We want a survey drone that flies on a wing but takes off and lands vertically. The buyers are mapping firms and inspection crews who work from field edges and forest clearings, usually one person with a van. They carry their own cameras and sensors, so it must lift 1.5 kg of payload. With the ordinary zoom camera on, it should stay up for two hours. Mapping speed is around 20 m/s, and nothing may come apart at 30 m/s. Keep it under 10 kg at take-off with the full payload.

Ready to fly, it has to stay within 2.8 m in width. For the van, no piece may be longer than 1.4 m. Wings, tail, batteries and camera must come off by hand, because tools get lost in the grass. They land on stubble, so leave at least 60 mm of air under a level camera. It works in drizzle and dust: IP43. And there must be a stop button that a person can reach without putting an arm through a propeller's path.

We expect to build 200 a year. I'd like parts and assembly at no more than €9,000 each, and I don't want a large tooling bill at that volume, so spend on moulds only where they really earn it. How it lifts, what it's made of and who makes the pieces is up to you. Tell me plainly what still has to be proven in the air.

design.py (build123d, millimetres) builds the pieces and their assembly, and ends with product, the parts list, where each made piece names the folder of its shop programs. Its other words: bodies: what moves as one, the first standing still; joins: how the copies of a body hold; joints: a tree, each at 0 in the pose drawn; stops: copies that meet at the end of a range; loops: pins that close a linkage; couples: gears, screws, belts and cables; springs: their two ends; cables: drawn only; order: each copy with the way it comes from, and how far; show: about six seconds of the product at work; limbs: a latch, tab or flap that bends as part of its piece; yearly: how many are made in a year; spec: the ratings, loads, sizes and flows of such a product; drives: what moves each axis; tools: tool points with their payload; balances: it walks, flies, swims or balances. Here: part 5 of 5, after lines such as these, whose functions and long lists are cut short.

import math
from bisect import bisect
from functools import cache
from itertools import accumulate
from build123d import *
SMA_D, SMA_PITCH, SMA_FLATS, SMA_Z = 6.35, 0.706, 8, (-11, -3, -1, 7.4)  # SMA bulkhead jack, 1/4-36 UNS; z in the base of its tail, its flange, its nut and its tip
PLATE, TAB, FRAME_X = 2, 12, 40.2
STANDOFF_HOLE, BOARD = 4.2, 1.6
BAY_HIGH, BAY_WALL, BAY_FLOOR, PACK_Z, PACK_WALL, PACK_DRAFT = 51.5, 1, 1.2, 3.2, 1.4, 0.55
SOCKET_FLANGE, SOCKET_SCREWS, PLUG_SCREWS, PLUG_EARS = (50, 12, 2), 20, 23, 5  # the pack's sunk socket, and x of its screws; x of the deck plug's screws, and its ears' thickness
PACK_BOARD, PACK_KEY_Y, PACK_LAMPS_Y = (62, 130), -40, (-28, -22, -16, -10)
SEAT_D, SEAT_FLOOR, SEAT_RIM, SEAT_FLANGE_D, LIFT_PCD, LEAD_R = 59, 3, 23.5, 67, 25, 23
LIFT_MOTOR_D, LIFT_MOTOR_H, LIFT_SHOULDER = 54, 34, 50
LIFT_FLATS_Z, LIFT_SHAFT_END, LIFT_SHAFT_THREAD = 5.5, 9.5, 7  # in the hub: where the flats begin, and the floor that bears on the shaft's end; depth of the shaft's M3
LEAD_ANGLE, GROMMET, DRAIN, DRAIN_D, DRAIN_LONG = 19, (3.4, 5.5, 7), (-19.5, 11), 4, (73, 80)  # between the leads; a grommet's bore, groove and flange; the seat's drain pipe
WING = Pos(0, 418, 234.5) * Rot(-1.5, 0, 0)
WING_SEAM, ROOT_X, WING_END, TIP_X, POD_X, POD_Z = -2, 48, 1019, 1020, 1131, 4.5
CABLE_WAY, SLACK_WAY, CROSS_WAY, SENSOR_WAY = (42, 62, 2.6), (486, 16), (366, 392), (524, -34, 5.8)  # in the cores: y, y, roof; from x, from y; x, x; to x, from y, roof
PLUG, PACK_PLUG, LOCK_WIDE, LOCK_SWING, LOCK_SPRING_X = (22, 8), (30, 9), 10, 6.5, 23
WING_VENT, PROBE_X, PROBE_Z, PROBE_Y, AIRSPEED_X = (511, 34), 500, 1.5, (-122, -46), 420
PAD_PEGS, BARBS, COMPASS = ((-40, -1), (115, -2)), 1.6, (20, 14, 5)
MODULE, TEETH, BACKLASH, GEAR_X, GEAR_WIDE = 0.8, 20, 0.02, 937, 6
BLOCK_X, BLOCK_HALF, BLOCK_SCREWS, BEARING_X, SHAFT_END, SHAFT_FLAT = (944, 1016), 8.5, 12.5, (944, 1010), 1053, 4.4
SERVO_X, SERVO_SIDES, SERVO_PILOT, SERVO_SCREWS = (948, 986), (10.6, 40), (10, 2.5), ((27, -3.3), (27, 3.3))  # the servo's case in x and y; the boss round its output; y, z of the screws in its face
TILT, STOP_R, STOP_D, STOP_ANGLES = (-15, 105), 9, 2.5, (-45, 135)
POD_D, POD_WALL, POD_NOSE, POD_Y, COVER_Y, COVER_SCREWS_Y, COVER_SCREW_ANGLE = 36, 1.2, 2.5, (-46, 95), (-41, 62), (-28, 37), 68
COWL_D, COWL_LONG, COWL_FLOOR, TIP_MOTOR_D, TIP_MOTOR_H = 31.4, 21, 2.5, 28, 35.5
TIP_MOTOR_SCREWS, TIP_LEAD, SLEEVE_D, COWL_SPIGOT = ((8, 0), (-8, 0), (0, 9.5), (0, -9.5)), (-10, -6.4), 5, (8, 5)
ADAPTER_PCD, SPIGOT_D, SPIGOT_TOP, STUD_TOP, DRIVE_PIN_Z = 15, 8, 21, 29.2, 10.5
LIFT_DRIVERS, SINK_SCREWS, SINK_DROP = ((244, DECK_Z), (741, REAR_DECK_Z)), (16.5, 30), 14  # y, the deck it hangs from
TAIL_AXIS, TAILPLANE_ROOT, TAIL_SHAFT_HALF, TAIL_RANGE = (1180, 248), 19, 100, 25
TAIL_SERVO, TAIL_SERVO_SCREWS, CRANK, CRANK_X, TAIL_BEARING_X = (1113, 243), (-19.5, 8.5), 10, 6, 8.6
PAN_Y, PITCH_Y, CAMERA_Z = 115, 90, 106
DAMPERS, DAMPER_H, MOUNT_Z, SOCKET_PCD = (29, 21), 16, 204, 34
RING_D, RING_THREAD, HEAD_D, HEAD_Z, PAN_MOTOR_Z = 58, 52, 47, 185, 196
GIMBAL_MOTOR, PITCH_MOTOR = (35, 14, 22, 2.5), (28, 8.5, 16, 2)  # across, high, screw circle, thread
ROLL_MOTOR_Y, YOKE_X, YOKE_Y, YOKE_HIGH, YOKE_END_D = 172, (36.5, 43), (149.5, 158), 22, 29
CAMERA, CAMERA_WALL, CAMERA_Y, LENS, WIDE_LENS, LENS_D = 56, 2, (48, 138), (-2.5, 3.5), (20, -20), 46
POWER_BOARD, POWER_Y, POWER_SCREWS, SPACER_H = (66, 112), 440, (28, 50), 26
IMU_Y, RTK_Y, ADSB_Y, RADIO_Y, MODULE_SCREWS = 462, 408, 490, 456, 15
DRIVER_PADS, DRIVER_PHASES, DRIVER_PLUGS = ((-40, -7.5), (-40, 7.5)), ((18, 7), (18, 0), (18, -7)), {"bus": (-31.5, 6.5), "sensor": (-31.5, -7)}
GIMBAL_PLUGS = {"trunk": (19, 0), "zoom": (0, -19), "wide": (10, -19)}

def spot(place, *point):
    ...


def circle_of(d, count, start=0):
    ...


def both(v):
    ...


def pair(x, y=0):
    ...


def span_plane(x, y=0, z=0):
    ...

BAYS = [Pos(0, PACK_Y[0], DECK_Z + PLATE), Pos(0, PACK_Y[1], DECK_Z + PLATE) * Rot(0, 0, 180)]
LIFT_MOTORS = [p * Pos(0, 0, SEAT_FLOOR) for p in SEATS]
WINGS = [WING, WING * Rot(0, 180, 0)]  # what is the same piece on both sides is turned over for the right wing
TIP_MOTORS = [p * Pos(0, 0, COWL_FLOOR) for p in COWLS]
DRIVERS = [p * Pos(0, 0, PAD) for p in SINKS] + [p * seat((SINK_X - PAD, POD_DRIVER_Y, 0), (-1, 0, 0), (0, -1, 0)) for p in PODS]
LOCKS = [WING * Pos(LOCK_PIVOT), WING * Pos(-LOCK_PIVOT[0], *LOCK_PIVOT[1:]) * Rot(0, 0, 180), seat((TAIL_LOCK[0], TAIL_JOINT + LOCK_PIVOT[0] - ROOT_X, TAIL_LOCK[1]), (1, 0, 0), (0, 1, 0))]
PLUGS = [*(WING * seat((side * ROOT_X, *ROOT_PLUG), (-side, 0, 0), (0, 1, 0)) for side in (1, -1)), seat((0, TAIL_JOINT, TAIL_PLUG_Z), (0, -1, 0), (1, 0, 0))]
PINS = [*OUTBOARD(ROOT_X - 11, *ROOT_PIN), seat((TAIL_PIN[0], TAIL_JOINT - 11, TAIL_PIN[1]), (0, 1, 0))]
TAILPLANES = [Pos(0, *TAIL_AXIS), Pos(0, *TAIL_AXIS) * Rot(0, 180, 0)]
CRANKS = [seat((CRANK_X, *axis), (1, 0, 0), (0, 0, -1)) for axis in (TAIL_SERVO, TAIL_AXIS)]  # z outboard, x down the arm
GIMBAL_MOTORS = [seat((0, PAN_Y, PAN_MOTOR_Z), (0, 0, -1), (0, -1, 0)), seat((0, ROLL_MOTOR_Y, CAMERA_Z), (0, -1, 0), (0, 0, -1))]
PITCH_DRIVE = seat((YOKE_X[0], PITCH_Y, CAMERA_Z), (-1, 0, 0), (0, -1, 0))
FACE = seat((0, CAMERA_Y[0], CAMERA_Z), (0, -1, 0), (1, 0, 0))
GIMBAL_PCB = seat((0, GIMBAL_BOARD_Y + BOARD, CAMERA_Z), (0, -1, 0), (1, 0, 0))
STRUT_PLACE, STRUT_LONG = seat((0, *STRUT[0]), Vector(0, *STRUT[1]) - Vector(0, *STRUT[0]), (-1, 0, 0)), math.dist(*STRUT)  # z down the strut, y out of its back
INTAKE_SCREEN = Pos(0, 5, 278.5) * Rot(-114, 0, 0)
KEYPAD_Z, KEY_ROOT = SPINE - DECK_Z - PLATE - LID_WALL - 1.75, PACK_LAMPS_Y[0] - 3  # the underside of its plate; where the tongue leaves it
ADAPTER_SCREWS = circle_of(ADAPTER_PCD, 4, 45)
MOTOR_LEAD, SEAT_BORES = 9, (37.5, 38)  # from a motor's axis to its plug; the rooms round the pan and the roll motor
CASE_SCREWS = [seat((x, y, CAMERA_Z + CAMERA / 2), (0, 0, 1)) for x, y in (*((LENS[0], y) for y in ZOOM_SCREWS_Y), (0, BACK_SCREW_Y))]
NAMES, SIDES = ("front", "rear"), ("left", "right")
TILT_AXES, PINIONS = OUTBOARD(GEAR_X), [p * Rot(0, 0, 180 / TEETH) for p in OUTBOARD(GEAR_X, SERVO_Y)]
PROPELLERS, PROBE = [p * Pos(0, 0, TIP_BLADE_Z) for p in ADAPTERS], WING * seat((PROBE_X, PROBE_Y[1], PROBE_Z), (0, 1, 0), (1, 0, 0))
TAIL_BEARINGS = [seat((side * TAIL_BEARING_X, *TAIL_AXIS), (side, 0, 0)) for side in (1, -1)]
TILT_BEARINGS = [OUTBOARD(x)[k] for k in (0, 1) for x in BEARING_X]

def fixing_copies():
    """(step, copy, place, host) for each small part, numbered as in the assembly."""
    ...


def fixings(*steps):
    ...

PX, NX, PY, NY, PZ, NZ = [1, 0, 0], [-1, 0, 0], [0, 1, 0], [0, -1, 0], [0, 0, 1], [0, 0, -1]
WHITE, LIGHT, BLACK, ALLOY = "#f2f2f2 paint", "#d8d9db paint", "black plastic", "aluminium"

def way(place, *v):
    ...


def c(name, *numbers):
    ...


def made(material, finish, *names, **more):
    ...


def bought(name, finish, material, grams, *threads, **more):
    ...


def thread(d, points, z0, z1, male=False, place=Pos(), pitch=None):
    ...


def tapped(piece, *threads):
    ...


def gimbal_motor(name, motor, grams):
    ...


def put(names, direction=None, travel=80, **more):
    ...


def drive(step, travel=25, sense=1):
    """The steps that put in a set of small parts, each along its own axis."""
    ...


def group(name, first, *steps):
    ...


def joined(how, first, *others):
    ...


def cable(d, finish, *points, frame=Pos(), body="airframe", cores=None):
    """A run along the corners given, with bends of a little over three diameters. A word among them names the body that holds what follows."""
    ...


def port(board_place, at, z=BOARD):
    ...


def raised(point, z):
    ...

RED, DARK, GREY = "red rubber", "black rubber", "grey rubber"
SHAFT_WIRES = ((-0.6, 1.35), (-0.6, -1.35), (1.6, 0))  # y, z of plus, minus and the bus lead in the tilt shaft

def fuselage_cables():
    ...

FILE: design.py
def wing_cables(k):
    s, tip, x, z = (1, -1)[k], SIDES[k] + " tip", ROOT_X + 12, -1.5
    sided = lambda *points: [p if isinstance(p, str) else (s * p[0], *p[1:]) for p in points]
    driver = WING.inverse() * DRIVERS[2 + k]
    slack = lambda y, z: [(SLACK_WAY[0] + 58 + 35 * j, y - 29 * (j % 2), z) for j in range(8)] + [(824, y, z)]  # enough to draw the tilt unit out
    ends = [*(port(driver, at, BOARD + 1.3) for at in DRIVER_PADS), port(driver, DRIVER_PLUGS["bus"])]
    for (dy, dz), d, colour, end in zip(SHAFT_WIRES, (2.6, 2.6, 1.6), (RED, DARK, GREY), ends):
        dz, y = dz * s, 50 + 1.4 * dy
        yield cable(d, colour, *sided((x, y, z + dz), *slack(y, z + dz), (852, y, z + dz), (880, 31 + dy, dz), (909 + dy, 31 + dy, dz), (909 + dy, dy, dz), (GEAR_X, dy, dz), tip,
                                      (SHAFT_END, dy, dz), (1088 - dy, dy, dz), (1103 - dy, 22, dz), (1121, 26 + dy, 1 + dz), (1126, end[1] - 8, end[2])), end, frame=WING)
    yield cable(2, GREY, *sided((x, 57.5, z), *slack(56.5, z), (854, 56.5, z), (882, 39, 0), (920, 39, 0), (932, 35.5, 0), (SERVO_X[0], 35.5, 0)), frame=WING)
    for pad, (dx, dz) in zip(DRIVER_PHASES, circle_of(2.6, 3, 60)):
        start, lead = port(driver, pad, BOARD + 1.1), (POD_X + TIP_LEAD[0] + dx, POD_Z + TIP_LEAD[1] + s * dz)
        yield cable(2.2, DARK, start, *sided((lead[0], start[1] - 8, start[2]), (lead[0], -27, lead[1]), (lead[0], POD_Y[0] - COWL_FLOOR, lead[1])), frame=WING, body=tip)
    a = port(driver, DRIVER_PLUGS["sensor"])
    yield cable(1.6, GREY, a, *sided((POD_X - 1.5, a[1], a[2]), (POD_X, 70, POD_Z), (POD_X, POD_Y[1] - 1, POD_Z)), frame=WING, body=tip)
    unit = (AIRSPEED_X - (12, COMPASS[0] / 2)[k], -19, 2)  # the airspeed sensor on the left, a compass on the right
    yield cable(1.6, GREY, *sided((x, 45, z), (372, 45, z), (376, 12, -10.2), (380, -10, -10.2), (386, *unit[1:]), unit), frame=WING)
    for dx, y in zip(both(BARBS), (-20, -14.5)) if k == 0 else ():
        yield cable(3, "clear", (PROBE_X + dx, PROBE_Y[1] + 16, PROBE_Z), (PROBE_X + dx, y, PROBE_Z), (AIRSPEED_X + 12, y, PROBE_Z), frame=WING)


def gimbal_cables():
    z, x = CAMERA_Z, YOKE_X[0] + 3.1
    plugs = {name: port(GIMBAL_PCB, at) for name, at in GIMBAL_PLUGS.items()}
    yield cable(1.6, DARK, (0, PAN_Y, MOUNT_Z - 7), "pan", (0, PAN_Y, 175.6), (0, 135, 175.6), (0, 179.5, 122.2), (0, 179.5, z), "roll", (0, 153.6, z), (31, 153.6, z), (x, 145, z), (x, PITCH_Y, z),
                "pitch", (21.5, PITCH_Y, z), (21.5, 121, z), plugs["trunk"], cores=8)
    roll, pitch = (0, ROLL_MOTOR_Y, z + MOTOR_LEAD), (YOKE_X[0], PITCH_Y + MOTOR_LEAD, z)
    yield cable(1.1, GREY, (-4, PAN_Y + 5.5, MOUNT_Z + 3), (0, PAN_Y + MOTOR_LEAD, MOUNT_Z + 3), (0, PAN_Y + MOTOR_LEAD, PAN_MOTOR_Z))
    yield cable(1.1, GREY, (1.5, PAN_Y, MOUNT_Z - 7), "pan", (1.5, PAN_Y, 175.6), (1.5, 135, 175.6), (1.5, 179.5, 122.2), (1.5, 179.5, roll[2]), (1, *roll[1:]))
    yield cable(0.9, GREY, (-1, *roll[1:]), (-1.4, 179.5, roll[2]), (-1.4, 179.5, z + 1.4), "roll", (0, 153.6, z + 1.4), (31, 153.6, z + 1.4), (x, 145, z + 1.4), (x + 0.3, pitch[1], z + 1.2), raised(pitch, z + 0.8), body="pan")
    yield cable(1.6, DARK, (0, 120, plugs["zoom"][2] + 2), plugs["zoom"], body="pitch", cores=6)
    yield cable(1.6, DARK, spot(FACE, *WIDE_LENS, -13.5), (21, 70, 84), (21, 122, 84), plugs["wide"], body="pitch", cores=4)


def lock_steps(k):
    return [put(c("Lock spring", k + 1), way(LOCKS[k], 0, 0, 1), 25), put(c("Lock lever", k + 1), path=[way(LOCKS[k], 0, 0, 3.5), way(LOCKS[k], 24, 0, 0), way(LOCKS[k], 0, 0, 25)]),
            put(c("Lock pivot", k + 1), way(LOCKS[k], 0, (1, -1, -1)[k], 0), 17), put(c("Root plug", k + 1), way(PLUGS[k], 0, 0, -1), 60), put(c("Locating pin", k + 1), way(PINS[k], 0, 0, -1), 30)]


def driver_group(k, base):
    name, up = (NAMES + SIDES)[k] + " driver", way(DRIVERS[k], 0, 0, 1)
    return group(name, base, put(c("Thermal pad", k + 1), up, 30), *drive(name + " spacers"), put(c("Motor driver", k + 1), up, 30), *drive(name))


def lift_steps(k):
    end, n, three = NAMES[k], k + 1, range(3 * k + 1, 3 * k + 4)
    return [group(end + " seat", c("Motor seat", n), put(c("Lead grommet", *three), PZ, 40), put(end.title() + " drain", NZ, 20)), put(f"@{end} seat", PZ, 130), put(c("Lift stator", n) + c("Lift rotor", n), PZ),
            *drive(end + " motor"), put(c("Angle magnet", n), NZ, 25), put(c("Angle board", n), NZ, 25), *drive(end + " angle board"), put(c("Phase plug", *three), path=[[0, 0, 10], [0, -16, 0], [0, 0, -110]])]


def driver_steps(k):
    """A lift driver gets its leads on the bench; the three for the motor end in sockets that are reached from below once the shells are on."""
    return [driver_group(k, c("Heat sink", k + 1)), put(f"@{NAMES[k]} driver", NZ), *drive(NAMES[k] + " sink"), put(c("Plug clip", k + 1), NY, 12),
            put(c("Phase socket", *range(3 * k + 1, 3 * k + 4)), path=[[0, 0, -12], [0, -16, 0], [0, 0, -80]])]


def antenna_base_steps(k):
    """The jack, on its lead, is fitted before the base is bonded in."""
    name = ("spine", "fin")[k] + " jack"
    return [group(name, c("Antenna base", k + 1), put(c("Antenna jack", k + 1), NZ, 20), put(c("Jack nut", k + 1), PZ, 20)), put("@" + name, PZ), put(c("Antenna", k + 1), PZ)]


def propeller_steps(k):
    end, n = NAMES[k], k + 1
    return [put(c("Propeller hub", n), PZ), *drive(end + " hub washer"), *drive(end + " hub"), put(f"{end.title()} propeller", PZ), put(c("Propeller cap", n), PZ), *drive(end + " propeller")]


def wing_group(k):
    side, n, (out, inward), up, down = SIDES[k], k + 1, ((PX, NX), (NX, PX))[k], way(WING, 0, 0, 1), way(WING, 0, 0, -1)
    title, ahead, bearing = side.title(), way(WING, 0, -1, 0), lambda j: c("Tilt bearing outer", j) + c("Tilt bearing inner", j)
    return group(
        side + " wing", c("Spar", n), put(c("Joiner sleeve", n), inward),
        group(side + " root", c(title + " root rib"), *lock_steps(k)), put(f"@{side} root", inward),
        *([put("Probe holder", ahead), put("Probe base", ahead), put("Airspeed sensor", ahead)] if k == 0 else []),
        *([put("Left nose core", ahead)] if k == 0 else [group("right nose", c("Right nose core"), put("Compass", down)), put("@right nose", ahead)]), put(title + " rear core", way(WING, 0, 1, 0)),
        group(side + " cradle", c(title + " tilt cradle"), put(c("Tip spar", n), inward, 160)), put(f"@{side} cradle", ahead), *drive(side + " cradle"),
        group(side + " lower skin", c(title + " lower skin"), put(c("Wing screen", n), up)), put(f"@{side} lower skin", down), put(title + " upper skin", up), *([put("Airspeed probe", ahead, 100)] if k == 0 else []),
        group(side + " tilt unit", c("Tilt block", n), put(bearing(2 * n - 1), inward), put(bearing(2 * n), out), put(c("Tilt shaft", n), inward, 160), put(c("Snap ring", n), out), *drive(side + " bushes"),
              put(c("Tilt servo", n) + c("Tilt servo output", n), path=[way(WINGS[k], 13, 0, 0), way(WINGS[k], 0, 0, 30)]), *drive(side + " servo"), put(c("Tilt pinion", n), inward), *drive(side + " pinion washer"), *drive(side + " pinion"),
              put(title + " tip rib", out), *drive(side + " tip rib"), put(c("Shaft seal", n), out), *drive(side + " stop")),
        put(f"@{side} tilt unit", out, 100), *drive(side + " tilt unit"),
        group(side + " tip", c(title + " wingtip"), put(c("Tip hub", n), out, 140), *drive(side + " cover inserts"), *drive(side + " sleeves", sense=-1), put(c("Cowl", n), ahead), put(c("Tip stator", n) + c("Tip rotor", n), ahead),
              *drive(side + " motor washers", 160), *drive(side + " motor", 160), driver_group(2 + k, c("Pod cover", n)), put(f"@{side} driver", out), *drive(side + " cover"),
              group(side + " lamp", c("Lamp dome", n), put(c("Position lamp", n), ahead)), put(f"@{side} lamp", way(WING, 0, 1, 0)),
              put(c("Adapter", n), ahead), *drive(side + " adapter"), *drive(side + " drive pin", sense=-1)),
        put(f"@{side} tip", out), *drive(side + " tip"))


def tip_propeller_steps(k):
    axis = way(PROPELLERS[k], 0, 0, 1)
    return [put(SIDES[k].title() + " tip propeller", axis, 40), put(c("Spinner", k + 1), axis, 40)]


def pack_steps(k):
    n, name = k + 1, NAMES[k] + " pack"
    return [group(name, c("Pack case", n), *drive(name + " inserts"), put(c("Pack socket", n), NZ), *drive(name + " socket"), put(c("Pack fuse", n), PZ), *(put(c("Pack latch", 2 * k + j), way(BAYS[k], 3 - 2 * j, 0, 0), 20) for j in (1, 2)),
                  *(put(c("Cell", 6 * k + j), PZ, 90) for j in range(1, 7)), put(c("Pack board", n), PZ),
                  group(name + " lid", c("Pack lid", n), put(c("Pack keypad", n), NZ), put(c("Key seal", n), PZ)), put(f"@{name} lid", PZ)), put("@" + name, PZ, 130)]


def hinge(name, on_body, place, axis=(0, 0, 1), limits=None, **more):
    return {"name": name, "type": "hinge", "on": on_body, "moves": name, "at": spot(place, 0, 0, 0), "axis": way(place, *axis), **({"range": list(limits)} if limits else {}), **more}


LOCK_NAMES = ("left lock", "right lock", "tail lock")
LOCK_RIBS = ("Left root rib-1", "Right root rib-1", "Tail root-1")
SHELLS, TAIL_SHELLS = ("Left shell-1", "Right shell-1"), ("Left tail shell-1", "Right tail shell-1")
GIMBAL_SPEED = 100
FUSELAGE = group(
    "fuselage", c("Deck"), *drive("deck, below"), *drive("deck, above"), put(c("Front leg block") + c("Rear leg block"), NZ), *drive("leg block"), put(c("Bulkhead", 1, 2, 3, 4), PZ),
    *(put(c(name, n), direction) for name in ("Spar hanger", "Side plate") for n, direction in ((1, PX), (2, NX))),
    put("Gimbal deck", NY), *drive("gimbal deck"), put("Nose former", NY), put("Front motor deck", NY), *drive("front motor deck"), put("Radar former", NZ), *drive("radar former"),
    put("Rear deck", PY), *drive("rear deck"), put("Motor former A", PY), put("Rear motor deck", PZ), *drive("rear motor deck"), put("Motor former B", NZ),
    put("Power board", PZ, 110), *drive("power board", 100), *(put(c("Root socket", n), path=[[x, 0, 0], [0, 0, 60]]) for n, x in ((1, -12), (2, 12))),
    put(c("Bay", 1, 2), PZ, 110), *drive("bays", 110), put(c("Pack plug", 1, 2), NZ), *drive("pack plugs", 110), put(c("Pack gasket", 1, 2), PZ, 110), *driver_steps(0), *driver_steps(1),
    *(step for k, side in enumerate(SIDES) for step in (
        group(side + " shell", [SHELLS[k]], put(c("Liner lug", 2 * k + 1, 2 * k + 2), (NX, PX)[k]),
              *([put(c("Hatch lug", 1, 2, 3), PZ, 10), put(c("Front strap") + c("Rear strap"), NZ, 10), put("Intake screen", way(INTAKE_SCREEN, 0, 0, 1), 10), group("tail socket", c("Tail socket"), put(c("Root socket", 3), NY)), put("@tail socket", NX)] if k == 0 else
                [put("Port frame", PX, 20), put("Data port", PX, 20)])),
        put(f"@{side} shell", (PX, NX)[k], 250), put(side.title() + " root pad", (PX, NX)[k], 200))),
    *drive("lugs"), put("Radar", path=[[0, 22, 0], [0, 0, -100]]), *drive("radar"), put(c("Damper", 1, 2, 3, 4), NZ),
    group("mount", c("Gimbal socket"), put("Payload socket", NZ), put("Damper plate", PZ), *drive("gimbal socket")), put("@mount", NZ), *drive("dampers"),
    *lift_steps(0), *lift_steps(1), put(c("Sonar") + c("Radio"), NZ), *drive("belly units"),
    group("tray", c("Avionics tray"), *drive("tray"), put("RTK receiver", NZ), *drive("rtk"), put("IMU", PZ), *drive("imu"), put("ADS-B receiver", NZ), *drive("adsb"), put("GPS module", PZ), *drive("gps")),
    put("@tray", PZ, 100), *drive("tray screws"), put("Flight board", PZ), *drive("flight board"), put("Wing joiner", PX, 400),
    group("spine", c("Spine cover"), *drive("spine inserts"), put("Power button", PZ), *antenna_base_steps(0)), put("@spine", PZ), *drive("spine cover"),
    *(step for end, screen in zip(NAMES, ("Large screen", "Small screen")) for step in (group(end + " hatch", c(end.title() + " hatch"), put(c(screen, 1, 2, 3, 4), PZ)), put(f"@{end} hatch", NZ))),
    *drive("hatches"), put("Port cover", NX, 20), put("Gimbal liner", NZ), *drive("liner"),
    *(step for n, (leg, direction) in enumerate(zip(("front", *SIDES), (NZ, PX, NX)), 1) for step in (
        group(leg + " leg", c(leg.title() + " leg"), *drive(leg + " leg"), put(c("Foot", n), NZ)), put(f"@{leg} leg", direction))),
    *drive("legs", 110))
TAIL = group(
    "tail", c("Tail root"), *lock_steps(2), put(c("Compass", 2), NX), put("Tail boom", PY, 100),
    group("tail drive", c("Tail frame"), *drive("tail frame"), put(c("Tail servo") + c("Tail servo output"), PX), *drive("tail servo"), put("Servo horn", PX), *drive("horn washer"), *drive("horn"),
          *(put(c("Tail bearing outer", n) + c("Tail bearing inner", n), direction) for n, direction in ((1, PX), (2, NX))),
          group("linkage", c("Tail link"), *drive("link bushes"), put("Tail lever", NX), *drive("lever pivot")), put("@linkage", NZ), *drive("horn pivot"), put("Tail shaft", PX, 220), *drive("lever", 20)),
    put("@tail drive", PY), put("Left tail shell", PX, 120), put("Right tail shell", NX, 120), put("Servo hatch", PX), *drive("servo hatch"), *antenna_base_steps(1),
    *(step for n, (side, direction) in enumerate(zip(SIDES, (PX, NX)), 1) for step in (
        group(side + " tailplane", c("Tailplane rib", n), put(c("Tailplane skin A", n), way(TAILPLANES[n - 1], 0, 0, 1)), put(c("Tailplane skin B", n), way(TAILPLANES[n - 1], 0, 0, -1))),
        put(f"@{side} tailplane", direction, 120))),
    *drive("tailplane pins"))
GIMBAL = group(
    "gimbal", c("Gimbal head"), *drive("clock pin"), put(c("Gimbal stator") + c("Gimbal rotor"), NZ), *drive("pan stator"), put("Payload plug", PZ), put("Lock ring", NZ),
    put("Pan arm", NZ), *drive("pan rotor"), put("Arm bush", NZ, 30), put("Motor cap", NZ),
    group("yoke", c("Yoke"), put(c("Gimbal stator", 2) + c("Gimbal rotor", 2), PY), *drive("roll rotor")), put("@yoke", NY), *drive("roll stator"), put(c("Arm bush", 2), PY, 30), put(c("Motor cap", 2), PY), put("Arm cover", way(STRUT_PLACE, 0, 1, 0), 20),
    group("camera", c("Camera case"), put(c("Pitch stator") + c("Pitch rotor"), PX), *drive("pitch rotor", 70), put("Cable bush", NX, 70), put("Trunnion", NX), put(c("Pitch bearing outer") + c("Pitch bearing inner"), NX),
          put("Zoom camera", NY, 100), *drive("zoom"), group("face", c("Camera face"), put("Wide camera", PY), put("Lens window", NY)), put("@face", NY),
          group("back", c("Camera back"), *drive("back insert"), put("Gimbal board", NY), *drive("gimbal board")), put("@back", PY), *drive("back")),
    put("@camera", NY, 120), *drive("pitch stator"), put("Pitch pin", NX), put(c("Yoke cap", 1), PX), put(c("Yoke cap", 2), NX))

product = {
    "name": "Fixed-wing VTOL survey drone with tilting wingtips",
    "yearly": 200,
    "pieces": {
        **made("ABS", WHITE, "Left shell", "Right shell", "Left tail shell", "Right tail shell", "Left upper skin", "Left lower skin", "Right upper skin", "Right lower skin", "Tailplane skin A", "Tailplane skin B"),
        **made("phenolic laminate", "#26272a plastic", "Deck", "Side plate", "Bulkhead", "Spar hanger", "Radar former", "Nose former", "Front motor deck", "Gimbal deck", "Damper plate", "Rear deck",
               "Motor former A", "Motor former B", "Rear motor deck", "Avionics tray"),
        **made("PA12", WHITE, "Left root pad", "Right root pad", "Front leg", "Left leg", "Right leg", "Left wingtip", "Right wingtip", "Tailplane rib", "Spine cover", "Front hatch", "Rear hatch", "Servo hatch"),
        **made("PA12", "#e8e8e6 plastic", "Front leg block", "Rear leg block", "Left root rib", "Right root rib", "Probe holder", "Lock lever", "Tail socket", "Tail root", "Tail frame",
               "Left tilt cradle", "Right tilt cradle", "Hatch lug", "Liner lug", "Front strap", "Rear strap", "Port frame"),
        **made("PA12", LIGHT, "Gimbal liner", "Yoke", "Motor cap", "Yoke cap", "Camera face", "Camera back"),
        **made("PC-ABS V0", "#c2c3c5 plastic", "Pack latch"),
        **made("PC", "#f0f0f0 plastic", "Pack keypad"),
        **made("PA12", "#f0f0f0 plastic", "Lamp dome"),
        **made("PC-ABS V0", "#3a3b3e plastic", "Bay", "Pack case"),
        **made("PC-ABS V0", "#f2f2f2 plastic", "Pack lid"),
        **made("PA6-GF30", "#55565a plastic", "Left tip propeller", "Right tip propeller"),
        **made("rubber EPDM", "#d8d9db rubber", "Foot"),
        **made("foam", "#707275 foam", "Large screen", "Small screen", "Wing screen", "Intake screen"),
        **made("foam", "#2a2b2e foam", "Pack gasket"),
        **made("foam", "#e6e2d4 foam", "Left nose core", "Left rear core", "Right nose core", "Right rear core"),
        **made("silicone", "#8fa6c0 rubber", "Thermal pad"),
        **made("rubber EPDM", "#f0f0f0 rubber", "Key seal", "Port cover"),
        **made("aluminium A356", LIGHT, "Pan arm"),
        **made("aluminium 5052-H32", LIGHT, "Arm cover"),
        **made("aluminium 6061-T6", ALLOY, "Tilt block", "Left tip rib", "Right tip rib", "Tip hub", "Cowl", "Servo horn", "Tail lever", "Tail link", "Trunnion", "Gimbal head"),
        **made("aluminium 6061-T6", WHITE, "Motor seat", "Antenna base"),
        **made("aluminium 6061-T6", "#3a3b3e anodised aluminium", "Propeller hub", "Propeller cap"),
        **tapped(made("aluminium 6061-T6", "#8a1c2b anodised aluminium", "Adapter"), thread(6, [(0, 0)], SPIGOT_TOP + 1.6, STUD_TOP, True)),
        **tapped(made("aluminium 6061-T6", ALLOY, "Spinner"), thread(6, [(0, 0)], 0, 7.5)),
        **tapped(made("aluminium 6061-T6", ALLOY, "Gimbal socket"), thread(RING_THREAD, [(0, 0)], 0, 6, True, pitch=1.5)),
        **tapped(made("aluminium 6061-T6", ALLOY, "Lock ring"), thread(RING_THREAD, [(0, 0)], 6, 0, pitch=1.5)),
        **made("aluminium 6063-T6", ALLOY, "Heat sink"),
        **made("aluminium 6063-T6", "#7c7e80 anodised aluminium", "Pod cover"),
        **made("aluminium 6063-T6", LIGHT, "Camera case"),
        **made("alloy steel 42CrMo4", "blackened steel", "Tilt shaft", "Tilt pinion"),
        **made("stainless steel 303", "stainless steel", "Tail shaft", "Pitch pin"),
        **made("stainless steel 304", "stainless steel", "Lock spring"),
        **made("FR4", "green", "Power board", "Flight board", "Motor driver", "Pack board", "Angle board", "Gimbal board"),
        "Wing joiner": bought("carbon tube 18 x 14 x 399, ground", BLACK, "carbon fibre", 61),
        "Joiner sleeve": bought("carbon tube 20 x 18 x 212", BLACK, "carbon fibre", 20),
        "Spar": bought("carbon tube 18 x 16 x 695, ground", BLACK, "carbon fibre", 55),
        "Tip spar": bought("carbon tube 12 x 10 x 150", BLACK, "carbon fibre", 8),
        "Tail boom": bought("carbon tube 12 x 10 x 140, ground", BLACK, "carbon fibre", 8),
        **{f"{end} propeller": bought(f"carbon propeller 474 x 165, balanced, {hand}", "#55565a plastic", "carbon fibre", 42) for end, hand in (("Front", "clockwise"), ("Rear", "anticlockwise"))},
        "Root socket": bought("blind-mate socket, 2 x 40 A, 6 signal and 1 coaxial contacts", BLACK, "PA6", 7),
        "Root plug": bought("blind-mate plug, 2 x 40 A, 6 signal and 1 coaxial contacts", BLACK, "PA6", 6),
        "Pack socket": bought("flush battery blade socket 90 A with sunk contacts, 4 signal contacts", BLACK, "PA6", 9),
        "Pack plug": bought("battery blade plug 90 A with threaded ears, 4 signal contacts", BLACK, "PA6", 10, thread(3, pair(PLUG_SCREWS), -PACK_Z - PLATE, -PACK_Z - PLATE - PLUG_EARS)),
        "Payload socket": bought("round payload socket with key peg, 12 pins 3 A", BLACK, "PA6", 4),
        "Payload plug": bought("round payload plug with key peg, 12 pins 3 A", BLACK, "PA6", 5),
        "Cell": bought("lithium polymer pouch cell 3.85 V 12 Ah 10 C", ALLOY, "lithium polymer", 190),
        "Pack fuse": bought("MIDI fuse 80 A 32 V", "#d8d9db plastic", "PA6", 5),
        "IMU": bought("damped dual IMU cube 5 V 0.5 W", "#d06a28 paint", ALLOY, 40, thread(3, pair(MODULE_SCREWS), 0, 5.5)),
        "RTK receiver": bought("dual-antenna RTK receiver 5 V 1.5 W", ALLOY, ALLOY, 22, thread(3, pair(MODULE_SCREWS), 0, 5.5)),
        "ADS-B receiver": bought("ADS-B receiver with aerial 5 V 0.5 W", BLACK, "ABS", 12, thread(3, pair(MODULE_SCREWS), 0, 5.5)),
        "GPS module": bought("GPS module with patch aerial 5 V 0.3 W", BLACK, "ABS", 14),
        "Compass": bought("potted CAN compass 5 V 0.1 W", BLACK, "ABS", 2),
        "Radio": bought("data and video radio with two camera inputs, encoder, recorder and aerials 12 V 8 W", ALLOY, ALLOY, 70),
        "Sonar": bought("ultrasonic altimeter 5 V 0.2 W", BLACK, "ABS", 16),
        "Radar": bought("millimetre-wave radar 12 V 2 W", BLACK, "ABS", 15),
        "Airspeed probe": bought("pitot-static tube 4 x 82, M4 foot", "#e0e0e0 paint", ALLOY, 3, thread(4, [(0, 0)], 0, 6, True)),
        "Probe base": bought("base M4 for a pitot-static tube, with two barbs", ALLOY, ALLOY, 1, thread(4, [(0, 0)], 0, 7)),
        "Airspeed sensor": bought("differential pressure sensor 5 V 0.1 W, tube mount", BLACK, "ABS", 5),
        "Power button": bought("sealed push button 12 mm with a 2-pin socket, 24 V 0.1 A", "#d8d9db plastic", "PA6", 4),
        "Antenna": bought("helical RTK antenna 22 x 50 with SMA plug", "#f2f2f2 plastic", "ABS", 18, thread(SMA_D, [(0, 0)], 2, SMA_Z[3] + 0.6, pitch=SMA_PITCH)),
        "Lift stator": bought("brushless outrunner motor 5434, 360 rpm/V, 24 V 40 A", "#1c1c1e paint", "steel", 140, thread(3, circle_of(LIFT_PCD, 4, 45), 0, 6)),
        "Lift rotor": bought("brushless outrunner motor 5434, 360 rpm/V, 24 V 40 A", "#1c1c1e paint", "steel", 100, thread(3, [(0, 0)], LIFT_SHOULDER + LIFT_SHAFT_END, LIFT_SHOULDER + LIFT_SHAFT_END - LIFT_SHAFT_THREAD)),
        "Tip stator": bought("brushless outrunner motor 2836, 650 rpm/V, 24 V 25 A", "#1c1c1e paint", "steel", 52, thread(3, TIP_MOTOR_SCREWS, 0, 5.2)),
        "Tip rotor": bought("brushless outrunner motor 2836, 650 rpm/V, 24 V 25 A", "#1c1c1e paint", "steel", 38, thread(2, ADAPTER_SCREWS, TIP_MOTOR_H, TIP_MOTOR_H - 3)),
        "Angle magnet": bought("neodymium disc magnet 6 x 3, magnetised across", "steel", "steel", 0.6),
        "Tilt servo": bought("flat bus servo 12 V 1.6 A 2.4 N m, steel gears 300:1, absolute sensor", "#2a2b2e paint", ALLOY, 36, thread(2.5, SERVO_SCREWS, 0, 5.5, place=Location(span_plane(SERVO_X[0])))),
        "Tilt servo output": bought("flat bus servo 12 V 1.6 A 2.4 N m, steel gears 300:1, absolute sensor", "steel", "steel", 3, thread(3, [(0, 0)], 0.2, 6.6)),
        "Tail servo": bought("micro bus servo 12 V 0.5 A 0.8 N m, steel gears, position feedback", "#2a2b2e paint", ALLOY, 12),
        "Tail servo output": bought("micro bus servo 12 V 0.5 A 0.8 N m, steel gears, position feedback", "steel", "steel", 0.7, thread(2, [(0, 0)], 0.2, 4.4)),
        **dict(zip(("Gimbal stator", "Gimbal rotor"), gimbal_motor("hollow-shaft gimbal motor 3514 with encoder, end stop and bus driver, 12 V 0.9 A", GIMBAL_MOTOR, 56))),

        **dict(zip(("Pitch stator", "Pitch rotor"), gimbal_motor("hollow-shaft gimbal motor 2808 with encoder, end stop and bus driver, 12 V 0.6 A", PITCH_MOTOR, 24))),
        "Zoom camera": bought("4K block camera with 20 x zoom, 12 V 4 W", "#101012 paint", ALLOY, 240, *(thread(2, [(0, 0)], -CAMERA_WALL, -7, place=FACE.inverse() * p) for p in CASE_SCREWS[:2])),
        "Wide camera": bought("wide camera module 12 MP, 5 V 1 W", "#101012 plastic", "ABS", 5),
        "Cable bush": bought("nylon cable bush 8 x 6", BLACK, "PA6", 0.1),
        "Arm bush": bought("nylon cable bush 9 x 7", BLACK, "PA6", 0.1),
        "Shaft bush": bought("nylon cable bush 7 x 6", BLACK, "PA6", 0.1),
        "Lens window": bought("coated glass window 42 x 2", "clear", "glass", 7),
        "Damper": bought("rubber bobbin mount 10 x 16, M3 male and female", "black rubber", "rubber", 3, thread(3, [(0, 0)], 0, 5.5), thread(3, [(0, 0)], DAMPER_H, DAMPER_H + 6, True)),
        **{f"Tilt bearing {ring}": bought("ball bearing 6700-2RS, 10 x 15 x 4", "steel", "steel", 1) for ring in ("outer", "inner")},
        **{f"Tail bearing {ring}": bought("ball bearing MR106-2RS, 6 x 10 x 3", "steel", "steel", 0.4) for ring in ("outer", "inner")},
        **{f"Pitch bearing {ring}": {"bought": "BEARING 684"} for ring in ("outer", "inner")},
        "Snap ring": bought("snap ring for a 10 mm shaft", "blackened steel", "spring steel", 0.3, flexible=True),
        "Shaft seal": bought("shaft seal 10 x 14 x 3, NBR", "black rubber", "rubber NBR", 0.4),
        "Position lamp": {"bought": "LED 5"},
        **{f"Standoff {h}": bought(f"knurled broaching standoff M3 x {h}", "stainless steel", "stainless steel", 0.14 * h, thread(3, [(0, 0)], h, -1.8)) for h in (4, 6, 12, SINK_DROP)},
        "Spacer": bought("hexagon spacer M3 x 26, male and female", ALLOY, ALLOY, 1.8, thread(3, [(0, 0)], 0, -6, True), thread(3, [(0, 0)], SPACER_H, SPACER_H - 7)),
        "Board spacer": bought("spacer sleeve 4 x 2.2 x 1", "stainless steel", "stainless steel", 0.07),
        "Shoulder screw": bought("shoulder screw 3 x 2.4, M2", "stainless steel", "stainless steel", 0.4, thread(2, [(0, 0)], 0, -2.5, True)),
        **{f"Screw M3x{n}": {"bought": f"ISO7380 M3x{n}"} for n in (6, 8, 10, 12, 14)},
        **{f"Screw M2x{n}": {"bought": f"ISO7045 M2x{n}", "finish": "blackened steel"} for n in (4, 5, 6)},
        **{f"Countersunk screw {size}": {"bought": f"ISO10642 {size}"} for size in ("M2x6", "M2x12", "M2.5x8", "M3x8")},
        **{f"Spring pin 2x{n}": bought(f"coiled spring pin ISO 8750 2 x {n}", "stainless steel", "stainless steel", 0.016 * n) for n in (10, 12)},
        "Motor sleeve": bought("spacer sleeve 5 x 3.2 x 2.5", "stainless steel", "stainless steel", 0.23),
        "Link bush": bought("self-lubricating polymer bush 3 x 4 x 2", "#d9c27a plastic", "acetal (POM)", 0.02),
        "Lead grommet": bought("grommet 3.4 x 5.5 for a 3 mm wall, EPDM", "black rubber", "rubber EPDM", 0.12),
        **{f"{end.title()} drain": bought(f"aluminium tube 4 x 3 x {long}", ALLOY, ALLOY, round(0.015 * long, 1)) for end, long in zip(NAMES, DRAIN_LONG)},
        "Phase socket": bought("insulated 4 mm bullet socket 60 A", BLACK, "brass", 1.2),
        "Phase plug": bought("insulated 4 mm bullet plug 60 A", BLACK, "brass", 1),
        "Plug clip": bought("self-adhesive holder for three 6 mm connectors", BLACK, "PA6", 1.3),
        "Antenna jack": bought("SMA bulkhead jack, sealed, for RG178", "brass", "brass", 2.5, thread(SMA_D, [(0, 0)], SMA_Z[1], SMA_Z[3], True, pitch=SMA_PITCH)),
        "Jack nut": bought("SMA panel nut 1/4-36", "brass", "brass", 0.4, thread(SMA_D, [(0, 0)], SMA_Z[2], SMA_Z[2] + 2, pitch=SMA_PITCH)),
        "Data port": bought("panel extension with microSD slot and USB-C socket", BLACK, "ABS", 3),
        **{f"Washer M{d}": {"bought": f"ISO7089 M{d}"} for d in (2, 3)},
        **{f"Pin {size}": {"bought": f"ISO2338 {size}"} for size in ("2x10", "2x12", "2.5x6")},
        "Screw M2.5x6": {"bought": "ISO4762 M2.5x6"}, "Tapping screw": {"bought": "TAPPING 2.2x6.5"}, "Insert M3": {"bought": "INSERT M3x4"}, "Insert M2": {"bought": "INSERT M2x3"},
        "Locating pin": {"bought": "ISO2338 6x28"}, "Lock pivot": {"bought": "ISO2338 3x16"}},
    # Wings, tail, packs and gimbal come off by hand, and the joiner slides out once the wings are off; here they count with the airframe
    # Every machine screw gets medium threadlocker, and the threads of lock ring and spinners a nylon patch; the boards are conformally coated
    "bodies": {
        "airframe": ["Deck-1"],
        **{f"{end} rotor": [f"Lift rotor-{n}", f"Propeller hub-{n}", f"{end.title()} propeller-1", f"Propeller cap-{n}", f"Angle magnet-{n}", *fixings(*(f"{end} {step}" for step in ("hub washer", "hub", "propeller")))]
           for n, end in enumerate(NAMES, 1)},
        **{f"{side} tip": [f"{side.title()} wingtip-1", *(f"{name}-{n}" for name in ("Tilt shaft", "Snap ring", "Tip hub", "Pod cover", "Lamp dome", "Position lamp", "Cowl", "Tip stator")),
                           *c("Tilt bearing inner", 2 * n - 1, 2 * n), f"Motor driver-{n + 2}", f"Thermal pad-{n + 2}",
                           *fixings(*(f"{side} {step}" for step in ("bushes", "tip", "cover inserts", "cover", "sleeves", "motor washers", "motor", "driver", "driver spacers")))] for n, side in enumerate(SIDES, 1)},
        **{f"{side} pinion": [f"Tilt pinion-{n}", f"Tilt servo output-{n}", *fixings(f"{side} pinion washer", f"{side} pinion")] for n, side in enumerate(SIDES, 1)},
        **{f"{side} rotor": [f"{side.title()} tip propeller-1", *(f"{name}-{n}" for name in ("Tip rotor", "Adapter", "Spinner")), *fixings(f"{side} drive pin", f"{side} adapter")]
           for n, side in enumerate(SIDES, 1)},
        **{name: c("Lock lever", n) for n, name in enumerate(LOCK_NAMES, 1)},
        "tailplane": ["Tail shaft-1", "Tail lever-1", *(copy for name in ("Tail bearing inner", "Tailplane rib", "Tailplane skin A", "Tailplane skin B") for copy in c(name, 1, 2)), *fixings("lever", "lever pivot", "tailplane pins")],
        "horn": ["Servo horn-1", "Tail servo output-1", *fixings("horn washer", "horn", "horn pivot")],
        "link": ["Tail link-1", *fixings("link bushes")],
        "pan": ["Pan arm-1", "Arm cover-1", "Gimbal rotor-1", "Gimbal stator-2", *c("Motor cap", 1, 2), *c("Arm bush", 1, 2), *fixings("pan rotor", "roll stator")],
        "roll": ["Yoke-1", "Gimbal rotor-2", "Pitch stator-1", "Pitch pin-1", "Pitch bearing inner-1", *c("Yoke cap", 1, 2), *fixings("roll rotor", "pitch stator")],
        "pitch": [*(name + "-1" for name in ("Camera case", "Camera face", "Camera back", "Zoom camera", "Wide camera", "Lens window", "Gimbal board", "Cable bush", "Pitch rotor", "Trunnion", "Pitch bearing outer")),
                  *fixings("pitch rotor", "zoom", "back insert", "gimbal board", "back")]},
    "joins": [
        *([copy, host, "press"] for _, copy, _, host in fixing_copies() if host),  # standoffs and pins are pressed; the brass inserts are melted in
        *(join for n in (1, 2, 3, 4) for join in joined("glue", f"Bulkhead-{n}", "Deck-1", *c("Side plate", 1, 2))), *joined("glue", "Bulkhead-1", *SHELLS), *joined("glue", "Bulkhead-4", *SHELLS),
        *([f"Thermal pad-{n}", base, "glue"] for n, base in enumerate(c("Heat sink", 1, 2) + c("Pod cover", 1, 2), 1)),  # self-adhesive on that side
        *joined("glue", "Gimbal deck-1", "Bulkhead-1", "Nose former-1"), *joined("glue", "Front motor deck-1", "Nose former-1", "Radar former-1"),
        *joined("glue", "Rear deck-1", "Bulkhead-4", "Motor former A-1"), *joined("glue", "Rear motor deck-1", "Motor former A-1", "Motor former B-1"),
        *joined("glue", "Deck-1", "Front leg block-1", "Rear leg block-1", *c("Side plate", 1, 2)),
        *(join for name in ("Radar former", "Nose former", "Front motor deck", "Gimbal deck", "Rear motor deck", "Motor former A", "Motor former B", "Front leg block", "Rear leg block", "Tail socket", "Intake screen",
                            "Front strap", "Rear strap")
          for join in joined("glue", name + "-1", *SHELLS)),
        [*SHELLS, "glue"], [*TAIL_SHELLS, "glue"], ["Root socket-3", "Tail socket-1", "glue"],
        *(join for k in (0, 1) for join in joined("glue", SHELLS[k], SIDES[k].title() + " root pad-1", *c("Liner lug", 2 * k + 1, 2 * k + 2), *c("Hatch lug", 1, 2, 3))),
        *joined("glue", "Front hatch-1", *c("Large screen", 1, 2, 3, 4)), *joined("glue", "Rear hatch-1", *c("Small screen", 1, 2, 3, 4)), *joined("glue", "Spine cover-1", "Antenna base-1", "Power button-1"),
        *(join for n in (1, 2) for join in joined("glue", f"Spar hanger-{n}", f"Side plate-{n}", f"Root socket-{n}", *c("Bulkhead", 2, 3))),
        *([f"Foot-{n}", leg + " leg-1", "glue"] for n, leg in enumerate(("Front", "Left", "Right"), 1)),
        *(join for n in (1, 2) for join in (
            *joined("glue", f"Pack case-{n}", f"Pack fuse-{n}", *c("Pack latch", 2 * n - 1, 2 * n), *c("Cell", *range(6 * n - 5, 6 * n + 1))),
            *joined("solder", f"Pack board-{n}", *c("Cell", *range(6 * n - 5, 6 * n + 1))), *joined("glue", f"Pack case-{n}", f"Pack board-{n}", f"Pack lid-{n}"),
            *joined("glue", f"Pack lid-{n}", f"Pack keypad-{n}", f"Key seal-{n}"),
            [f"Pack gasket-{n}", f"Bay-{n}", "glue"], [f"Angle magnet-{n}", f"Lift rotor-{n}", "glue"])),
        *([f"Pack latch-{n}", f"Side plate-{plate}", "snap"] for n, plate in enumerate((1, 2, 2, 1), 1)),
        *(join for rib, n in zip(LOCK_RIBS, (1, 2, 3)) for join in joined("glue", rib, f"Root plug-{n}", f"Locating pin-{n}", f"Lock pivot-{n}")),
        *(join for n, side in enumerate(("Left", "Right"), 1) for join in (
            *joined("glue", f"Joiner sleeve-{n}", f"Spar-{n}", f"{side} root rib-1"), *joined("glue", f"{side} tilt cradle-1", f"Spar-{n}", f"Tip spar-{n}"),
            *([f"{side} {core} core-1", f"{tube}-{n}", "glue"] for core in ("nose", "rear") for tube in ("Joiner sleeve", "Spar")),
            [f"Wing screen-{n}", f"{side} lower skin-1", "glue"], [f"{side} upper skin-1", f"{side} lower skin-1", "glue"],
            *([f"{side} {skin} skin-1", f"{side} {inner}-1", "glue"] for skin in ("upper", "lower") for inner in ("root rib", "nose core", "rear core", "tilt cradle")),
            *joined("press", f"Tilt block-{n}", *c("Tilt bearing outer", 2 * n - 1, 2 * n)), *joined("glue", f"Tilt shaft-{n}", *c("Tilt bearing inner", 2 * n - 1, 2 * n)),
            [f"Snap ring-{n}", f"Tilt shaft-{n}", "snap"], [f"Shaft seal-{n}", f"{side} tip rib-1", "press"],
            *joined("glue", f"Lamp dome-{n}", f"{side} wingtip-1", f"Position lamp-{n}"), [f"Tip hub-{n}", f"{side} wingtip-1", "glue"], [f"Tip hub-{n}", f"Tilt shaft-{n}", "clamp"],
            *joined("glue", f"{side} wingtip-1", f"Cowl-{n}", *fixings(f"{side.lower()} sleeves")),
            ["Tail frame-1", f"Tail bearing outer-{n}", "glue"], ["Tail shaft-1", f"Tail bearing inner-{n}", "glue"], [f"Tailplane skin A-{n}", f"Tailplane skin B-{n}", "glue"],
            [f"Spring pin 2x10-{n}", f"Tailplane rib-{n}", "press"],
            *joined("glue", f"Tailplane rib-{n}", f"Tailplane skin A-{n}", f"Tailplane skin B-{n}"), *joined("glue", TAIL_SHELLS[n - 1], "Tail root-1", "Tail frame-1", "Antenna base-2"))),
        *joined("glue", "Spar-1", "Probe holder-1", "Airspeed sensor-1"), ["Probe base-1", "Probe holder-1", "glue"], ["Compass-1", "Right nose core-1", "glue"], ["Compass-2", "Tail root-1", "glue"],
        [*fixings("lever"), "Tail lever-1", "press"], ["Port frame-1", "Right shell-1", "glue"], ["Data port-1", "Port frame-1", "glue"], ["Port cover-1", "Port frame-1", "press"],
        *(join for n, (end, plate) in enumerate(zip(NAMES, ("Bulkhead-1", "Motor former B-1")), 1) for join in (
            [f"{end.title()} drain-1", f"Motor seat-{n}", "glue"], [f"Plug clip-{n}", plate, "glue"],
            *(join for j in range(3 * n - 2, 3 * n + 1) for join in (
                [f"Lead grommet-{j}", f"Motor seat-{n}", "press"], *joined("press", f"Phase socket-{j}", f"Plug clip-{n}", f"Phase plug-{j}"))))),
        *joined("glue", "Tail boom-1", "Tail root-1", "Tail frame-1"),
        ["Payload socket-1", "Gimbal socket-1", "glue"], ["Payload plug-1", "Gimbal head-1", "glue"], ["Yoke-1", "Pitch pin-1", "glue"],
        *joined("glue", "Pan arm-1", "Arm cover-1", *c("Motor cap", 1, 2)), *joined("glue", "Yoke-1", *c("Yoke cap", 1, 2)),  # on adhesive tape, and peeled off to reach the screws
        ["Pitch bearing inner-1", "Pitch pin-1", "glue"], ["Pitch bearing outer-1", "Trunnion-1", "press"], ["Cable bush-1", "Camera case-1", "press"], *joined("glue", "Pan arm-1", *c("Arm bush", 1, 2)),
        *joined("glue", "Camera case-1", "Trunnion-1", "Camera face-1"), *joined("glue", "Camera face-1", "Lens window-1", "Wide camera-1")],
    "joints": [
        *(hinge(f"{end} rotor", "airframe", place) for end, place in zip(NAMES, LIFT_MOTORS)),
        *(joint for k, side in enumerate(SIDES) for joint in (
            hinge(f"{side} tip", "airframe", TILT_BEARINGS[2 * k + 1], (0, 0, 2 * k - 1), TILT), hinge(f"{side} pinion", "airframe", PINIONS[k], (0, 0, 2 * k - 1)),
            hinge(f"{side} rotor", f"{side} tip", TIP_MOTORS[k]))),
        *(hinge(name, "airframe", place, (0, 1, 0), (0, LOCK_SWING)) for name, place in zip(LOCK_NAMES, LOCKS)),
        hinge("horn", "airframe", CRANKS[0], limits=both(TAIL_RANGE)), hinge("link", "horn", CRANKS[0] * Pos(CRANK, 0, 1)), hinge("tailplane", "airframe", TAIL_BEARINGS[0]),
        hinge("pan", "airframe", GIMBAL_MOTORS[0], limits=both(160)), hinge("roll", "pan", GIMBAL_MOTORS[1], limits=both(45)), hinge("pitch", "roll", PITCH_DRIVE, limits=(-90, 30))],
    "couples": [{"follows": f"{side} pinion", "drive": f"{side} tip", "ratio": -1, "between": [f"Tilt pinion-{n}", f"Tilt shaft-{n}"]} for n, side in enumerate(SIDES, 1)],
    "loops": [{"between": ["link", "tailplane"], "at": spot(CRANKS[1], CRANK, 0, 1), "axis": PX}],
    "stops": [{"joint": name, "at": at, "between": [f"Lock lever-{n}", rib]} for n, (name, rib) in enumerate(zip(LOCK_NAMES, LOCK_RIBS), 1) for at in (0, LOCK_SWING)],
    "limbs": [{"name": f"{end} pack key", "of": f"Pack keypad-{n}", "box": [[-5, PACK_KEY_Y - 5, 80], [5, KEY_ROOT, 100]], "at": spot(bay, 0, KEY_ROOT, KEYPAD_Z + 0.5), "axis": way(bay, 1, 0, 0), "range": [0, 2.8]}
              for n, (end, bay) in enumerate(zip(NAMES, BAYS), 1)],
    "springs": [{"copy": f"Lock spring-{n}", "from": ["airframe", spot(place, LOCK_SPRING_X, 0, -10)], "to": [name, spot(place, LOCK_SPRING_X, 0, 0)]} for n, (name, place) in enumerate(zip(LOCK_NAMES, LOCKS), 1)],
    # At full throttle the lift rotors give 46 N each and the tip rotors 22 N: 1.5 times the greatest take-off mass of 9 kg
    "drives": [
        *({"joint": f"{end} rotor", "by": [f"Lift stator-{n}", f"Lift rotor-{n}"], "rated": 0.75, "peak": 1.05, "speed": 6400 * 6} for n, end in enumerate(NAMES, 1)),
        *({"joint": f"{side} tip", "by": [f"Tilt servo-{n}", f"Tilt servo output-{n}"], "rated": 1.2, "peak": 2.3, "speed": 300} for n, side in enumerate(SIDES, 1)),
        *({"joint": f"{side} rotor", "by": [f"Tip stator-{n}", f"Tip rotor-{n}"], "rated": 0.25, "peak": 0.36, "speed": 12300 * 6} for n, side in enumerate(SIDES, 1)),
        {"joint": "horn", "by": ["Tail servo-1", "Tail servo output-1"], "rated": 0.4, "peak": 0.8, "speed": 300},
        *({"joint": name, "by": [f"Gimbal stator-{n}", f"Gimbal rotor-{n}"], "rated": 0.1, "peak": 0.2, "speed": GIMBAL_SPEED} for n, name in enumerate(("pan", "roll"), 1)),
        {"joint": "pitch", "by": ["Pitch stator-1", "Pitch rotor-1"], "rated": 0.05, "peak": 0.1, "speed": GIMBAL_SPEED}],
    "tools": [{"on": "Gimbal socket-1", "at": [0, PAN_Y, MOUNT_Z], "payload_kg": 1.5}],
    "balances": True,
    # Rails: 23.1 V from two 6-cell packs, 70 A each, through their protection boards, 80 A fuses and the power board's switches and ideal diodes; from converters on the power board
    #   5 V 1 A for the flight board alone (with IMU and GPS); 12 V 1 A for the radio alone; 12 V 3 A (radar, and the gimbal, which limits itself to 2 A); 12 V 3 A, 4 A at peak (three servos, 3.7 A if all stall);
    #   5 V 3 A (receivers, sonar, compasses, airspeed sensor). Each branch of the three shared rails has a fuse of its own on the power board.
    # CAN 1, 500 kbit/s, runs from pod to pod and is terminated in both: drivers, servos, compasses, airspeed sensor. CAN 2 runs from the flight board to the gimbal board, likewise: radio, receivers,
    #   radar, sonar, and both packs, which report cell voltages, current, charge and heat through their plugs' signal contacts.
    # Lift motors, 40 A peak: a motor driver each, on a 50 A fuse, a 12 AWG pair and a bus lead; three 12 AWG wires through bullet connectors to the stator; the angle board on the driver's sensor plug, which has five pins to the bus plug's four.
    # Tip motors, 25 A peak: a motor driver in each pod, on a 30 A fuse, a 14 AWG pair and a bus lead through root plug and tilt shaft; three 16 AWG wires to the stator; the lamp on the sensor plug.
    # Each driver has 660 uF of hybrid polymer capacitors and a suppressor diode across its supply. It limits its current by its shunt, and brakes by shorting the windings, so that nothing flows back to the rail, whose voltage it watches. Nothing has a brake or a fan.
    # Tilt servos, tail servo, airspeed sensor, compasses: 12 V or 5 V and bus, through the root plugs. Gimbal motors and cameras: 12 V and bus, by one harness through the three hollow shafts;
    #   the two video pairs run on from the payload socket to the radio. IMU and GPS: the flight board's plugs. Antennas: coaxial cable from the RTK receiver to their SMA jacks.
    # Each tilt servo's minus, 1.6 A at peak, is soldered to the 40 A minus contact of its wing's root plug and returns by the 14 AWG wire; the wing lead's one ground core, on a 1 A contact, serves only bus and sensor.
    # The radio records on the card in the data port, under the cover in the right side; the USB socket beside it serves the radio and, through the bus, the flight board.
    # The button, between the two lift rotors' discs, works the power board's latch: held for 3 s it cuts both packs from all drives, with no processor or bus between.
    # Each pack's key wakes that pack and shows its charge. Supply wires are soldered, and all other leads plugged.
    "cables": [*fuselage_cables(), *wing_cables(0), *wing_cables(1), *gimbal_cables()],
    "order": [
        *FUSELAGE["steps"], wing_group(0), put("@left wing", PX, 200), wing_group(1), put("@right wing", NX, 200), TAIL, put("@tail", PY), GIMBAL,
        *tip_propeller_steps(0), *tip_propeller_steps(1), put("@gimbal", NZ, 70), *pack_steps(0), *pack_steps(1), *propeller_steps(0), *propeller_steps(1)],
    "show": [
        {"move": {"left tip": 90, "right tip": 90}, "seconds": 1},
        {"move": {"front rotor": -1440, "rear rotor": 1440, "left rotor": 1440, "right rotor": -1440, "pitch": -70}, "seconds": 1.5, "steady": True},
        {"move": {"left tip": 0, "right tip": 0, "front rotor": -2160, "rear rotor": 2160, "left rotor": 2880, "right rotor": -2880, "horn": 20, "pitch": -30}, "seconds": 1.5, "steady": True},
        {"move": {"left rotor": 3960, "right rotor": -3960, "horn": -15, "pan": 90, "roll": 25}, "seconds": 1, "steady": True},
        {"move": {"left rotor": 5040, "right rotor": -5040, "horn": 0, "pan": 0, "roll": 0, "pitch": 0}, "seconds": 1, "steady": True}],
    "spec": {"size": [2500, 1478, 460], "grams": 7500 + 750, "volts": 23.1, "run_hours": 2, "ip": 43}}  # size over the propellers; the gimbal's 750 g are an estimate
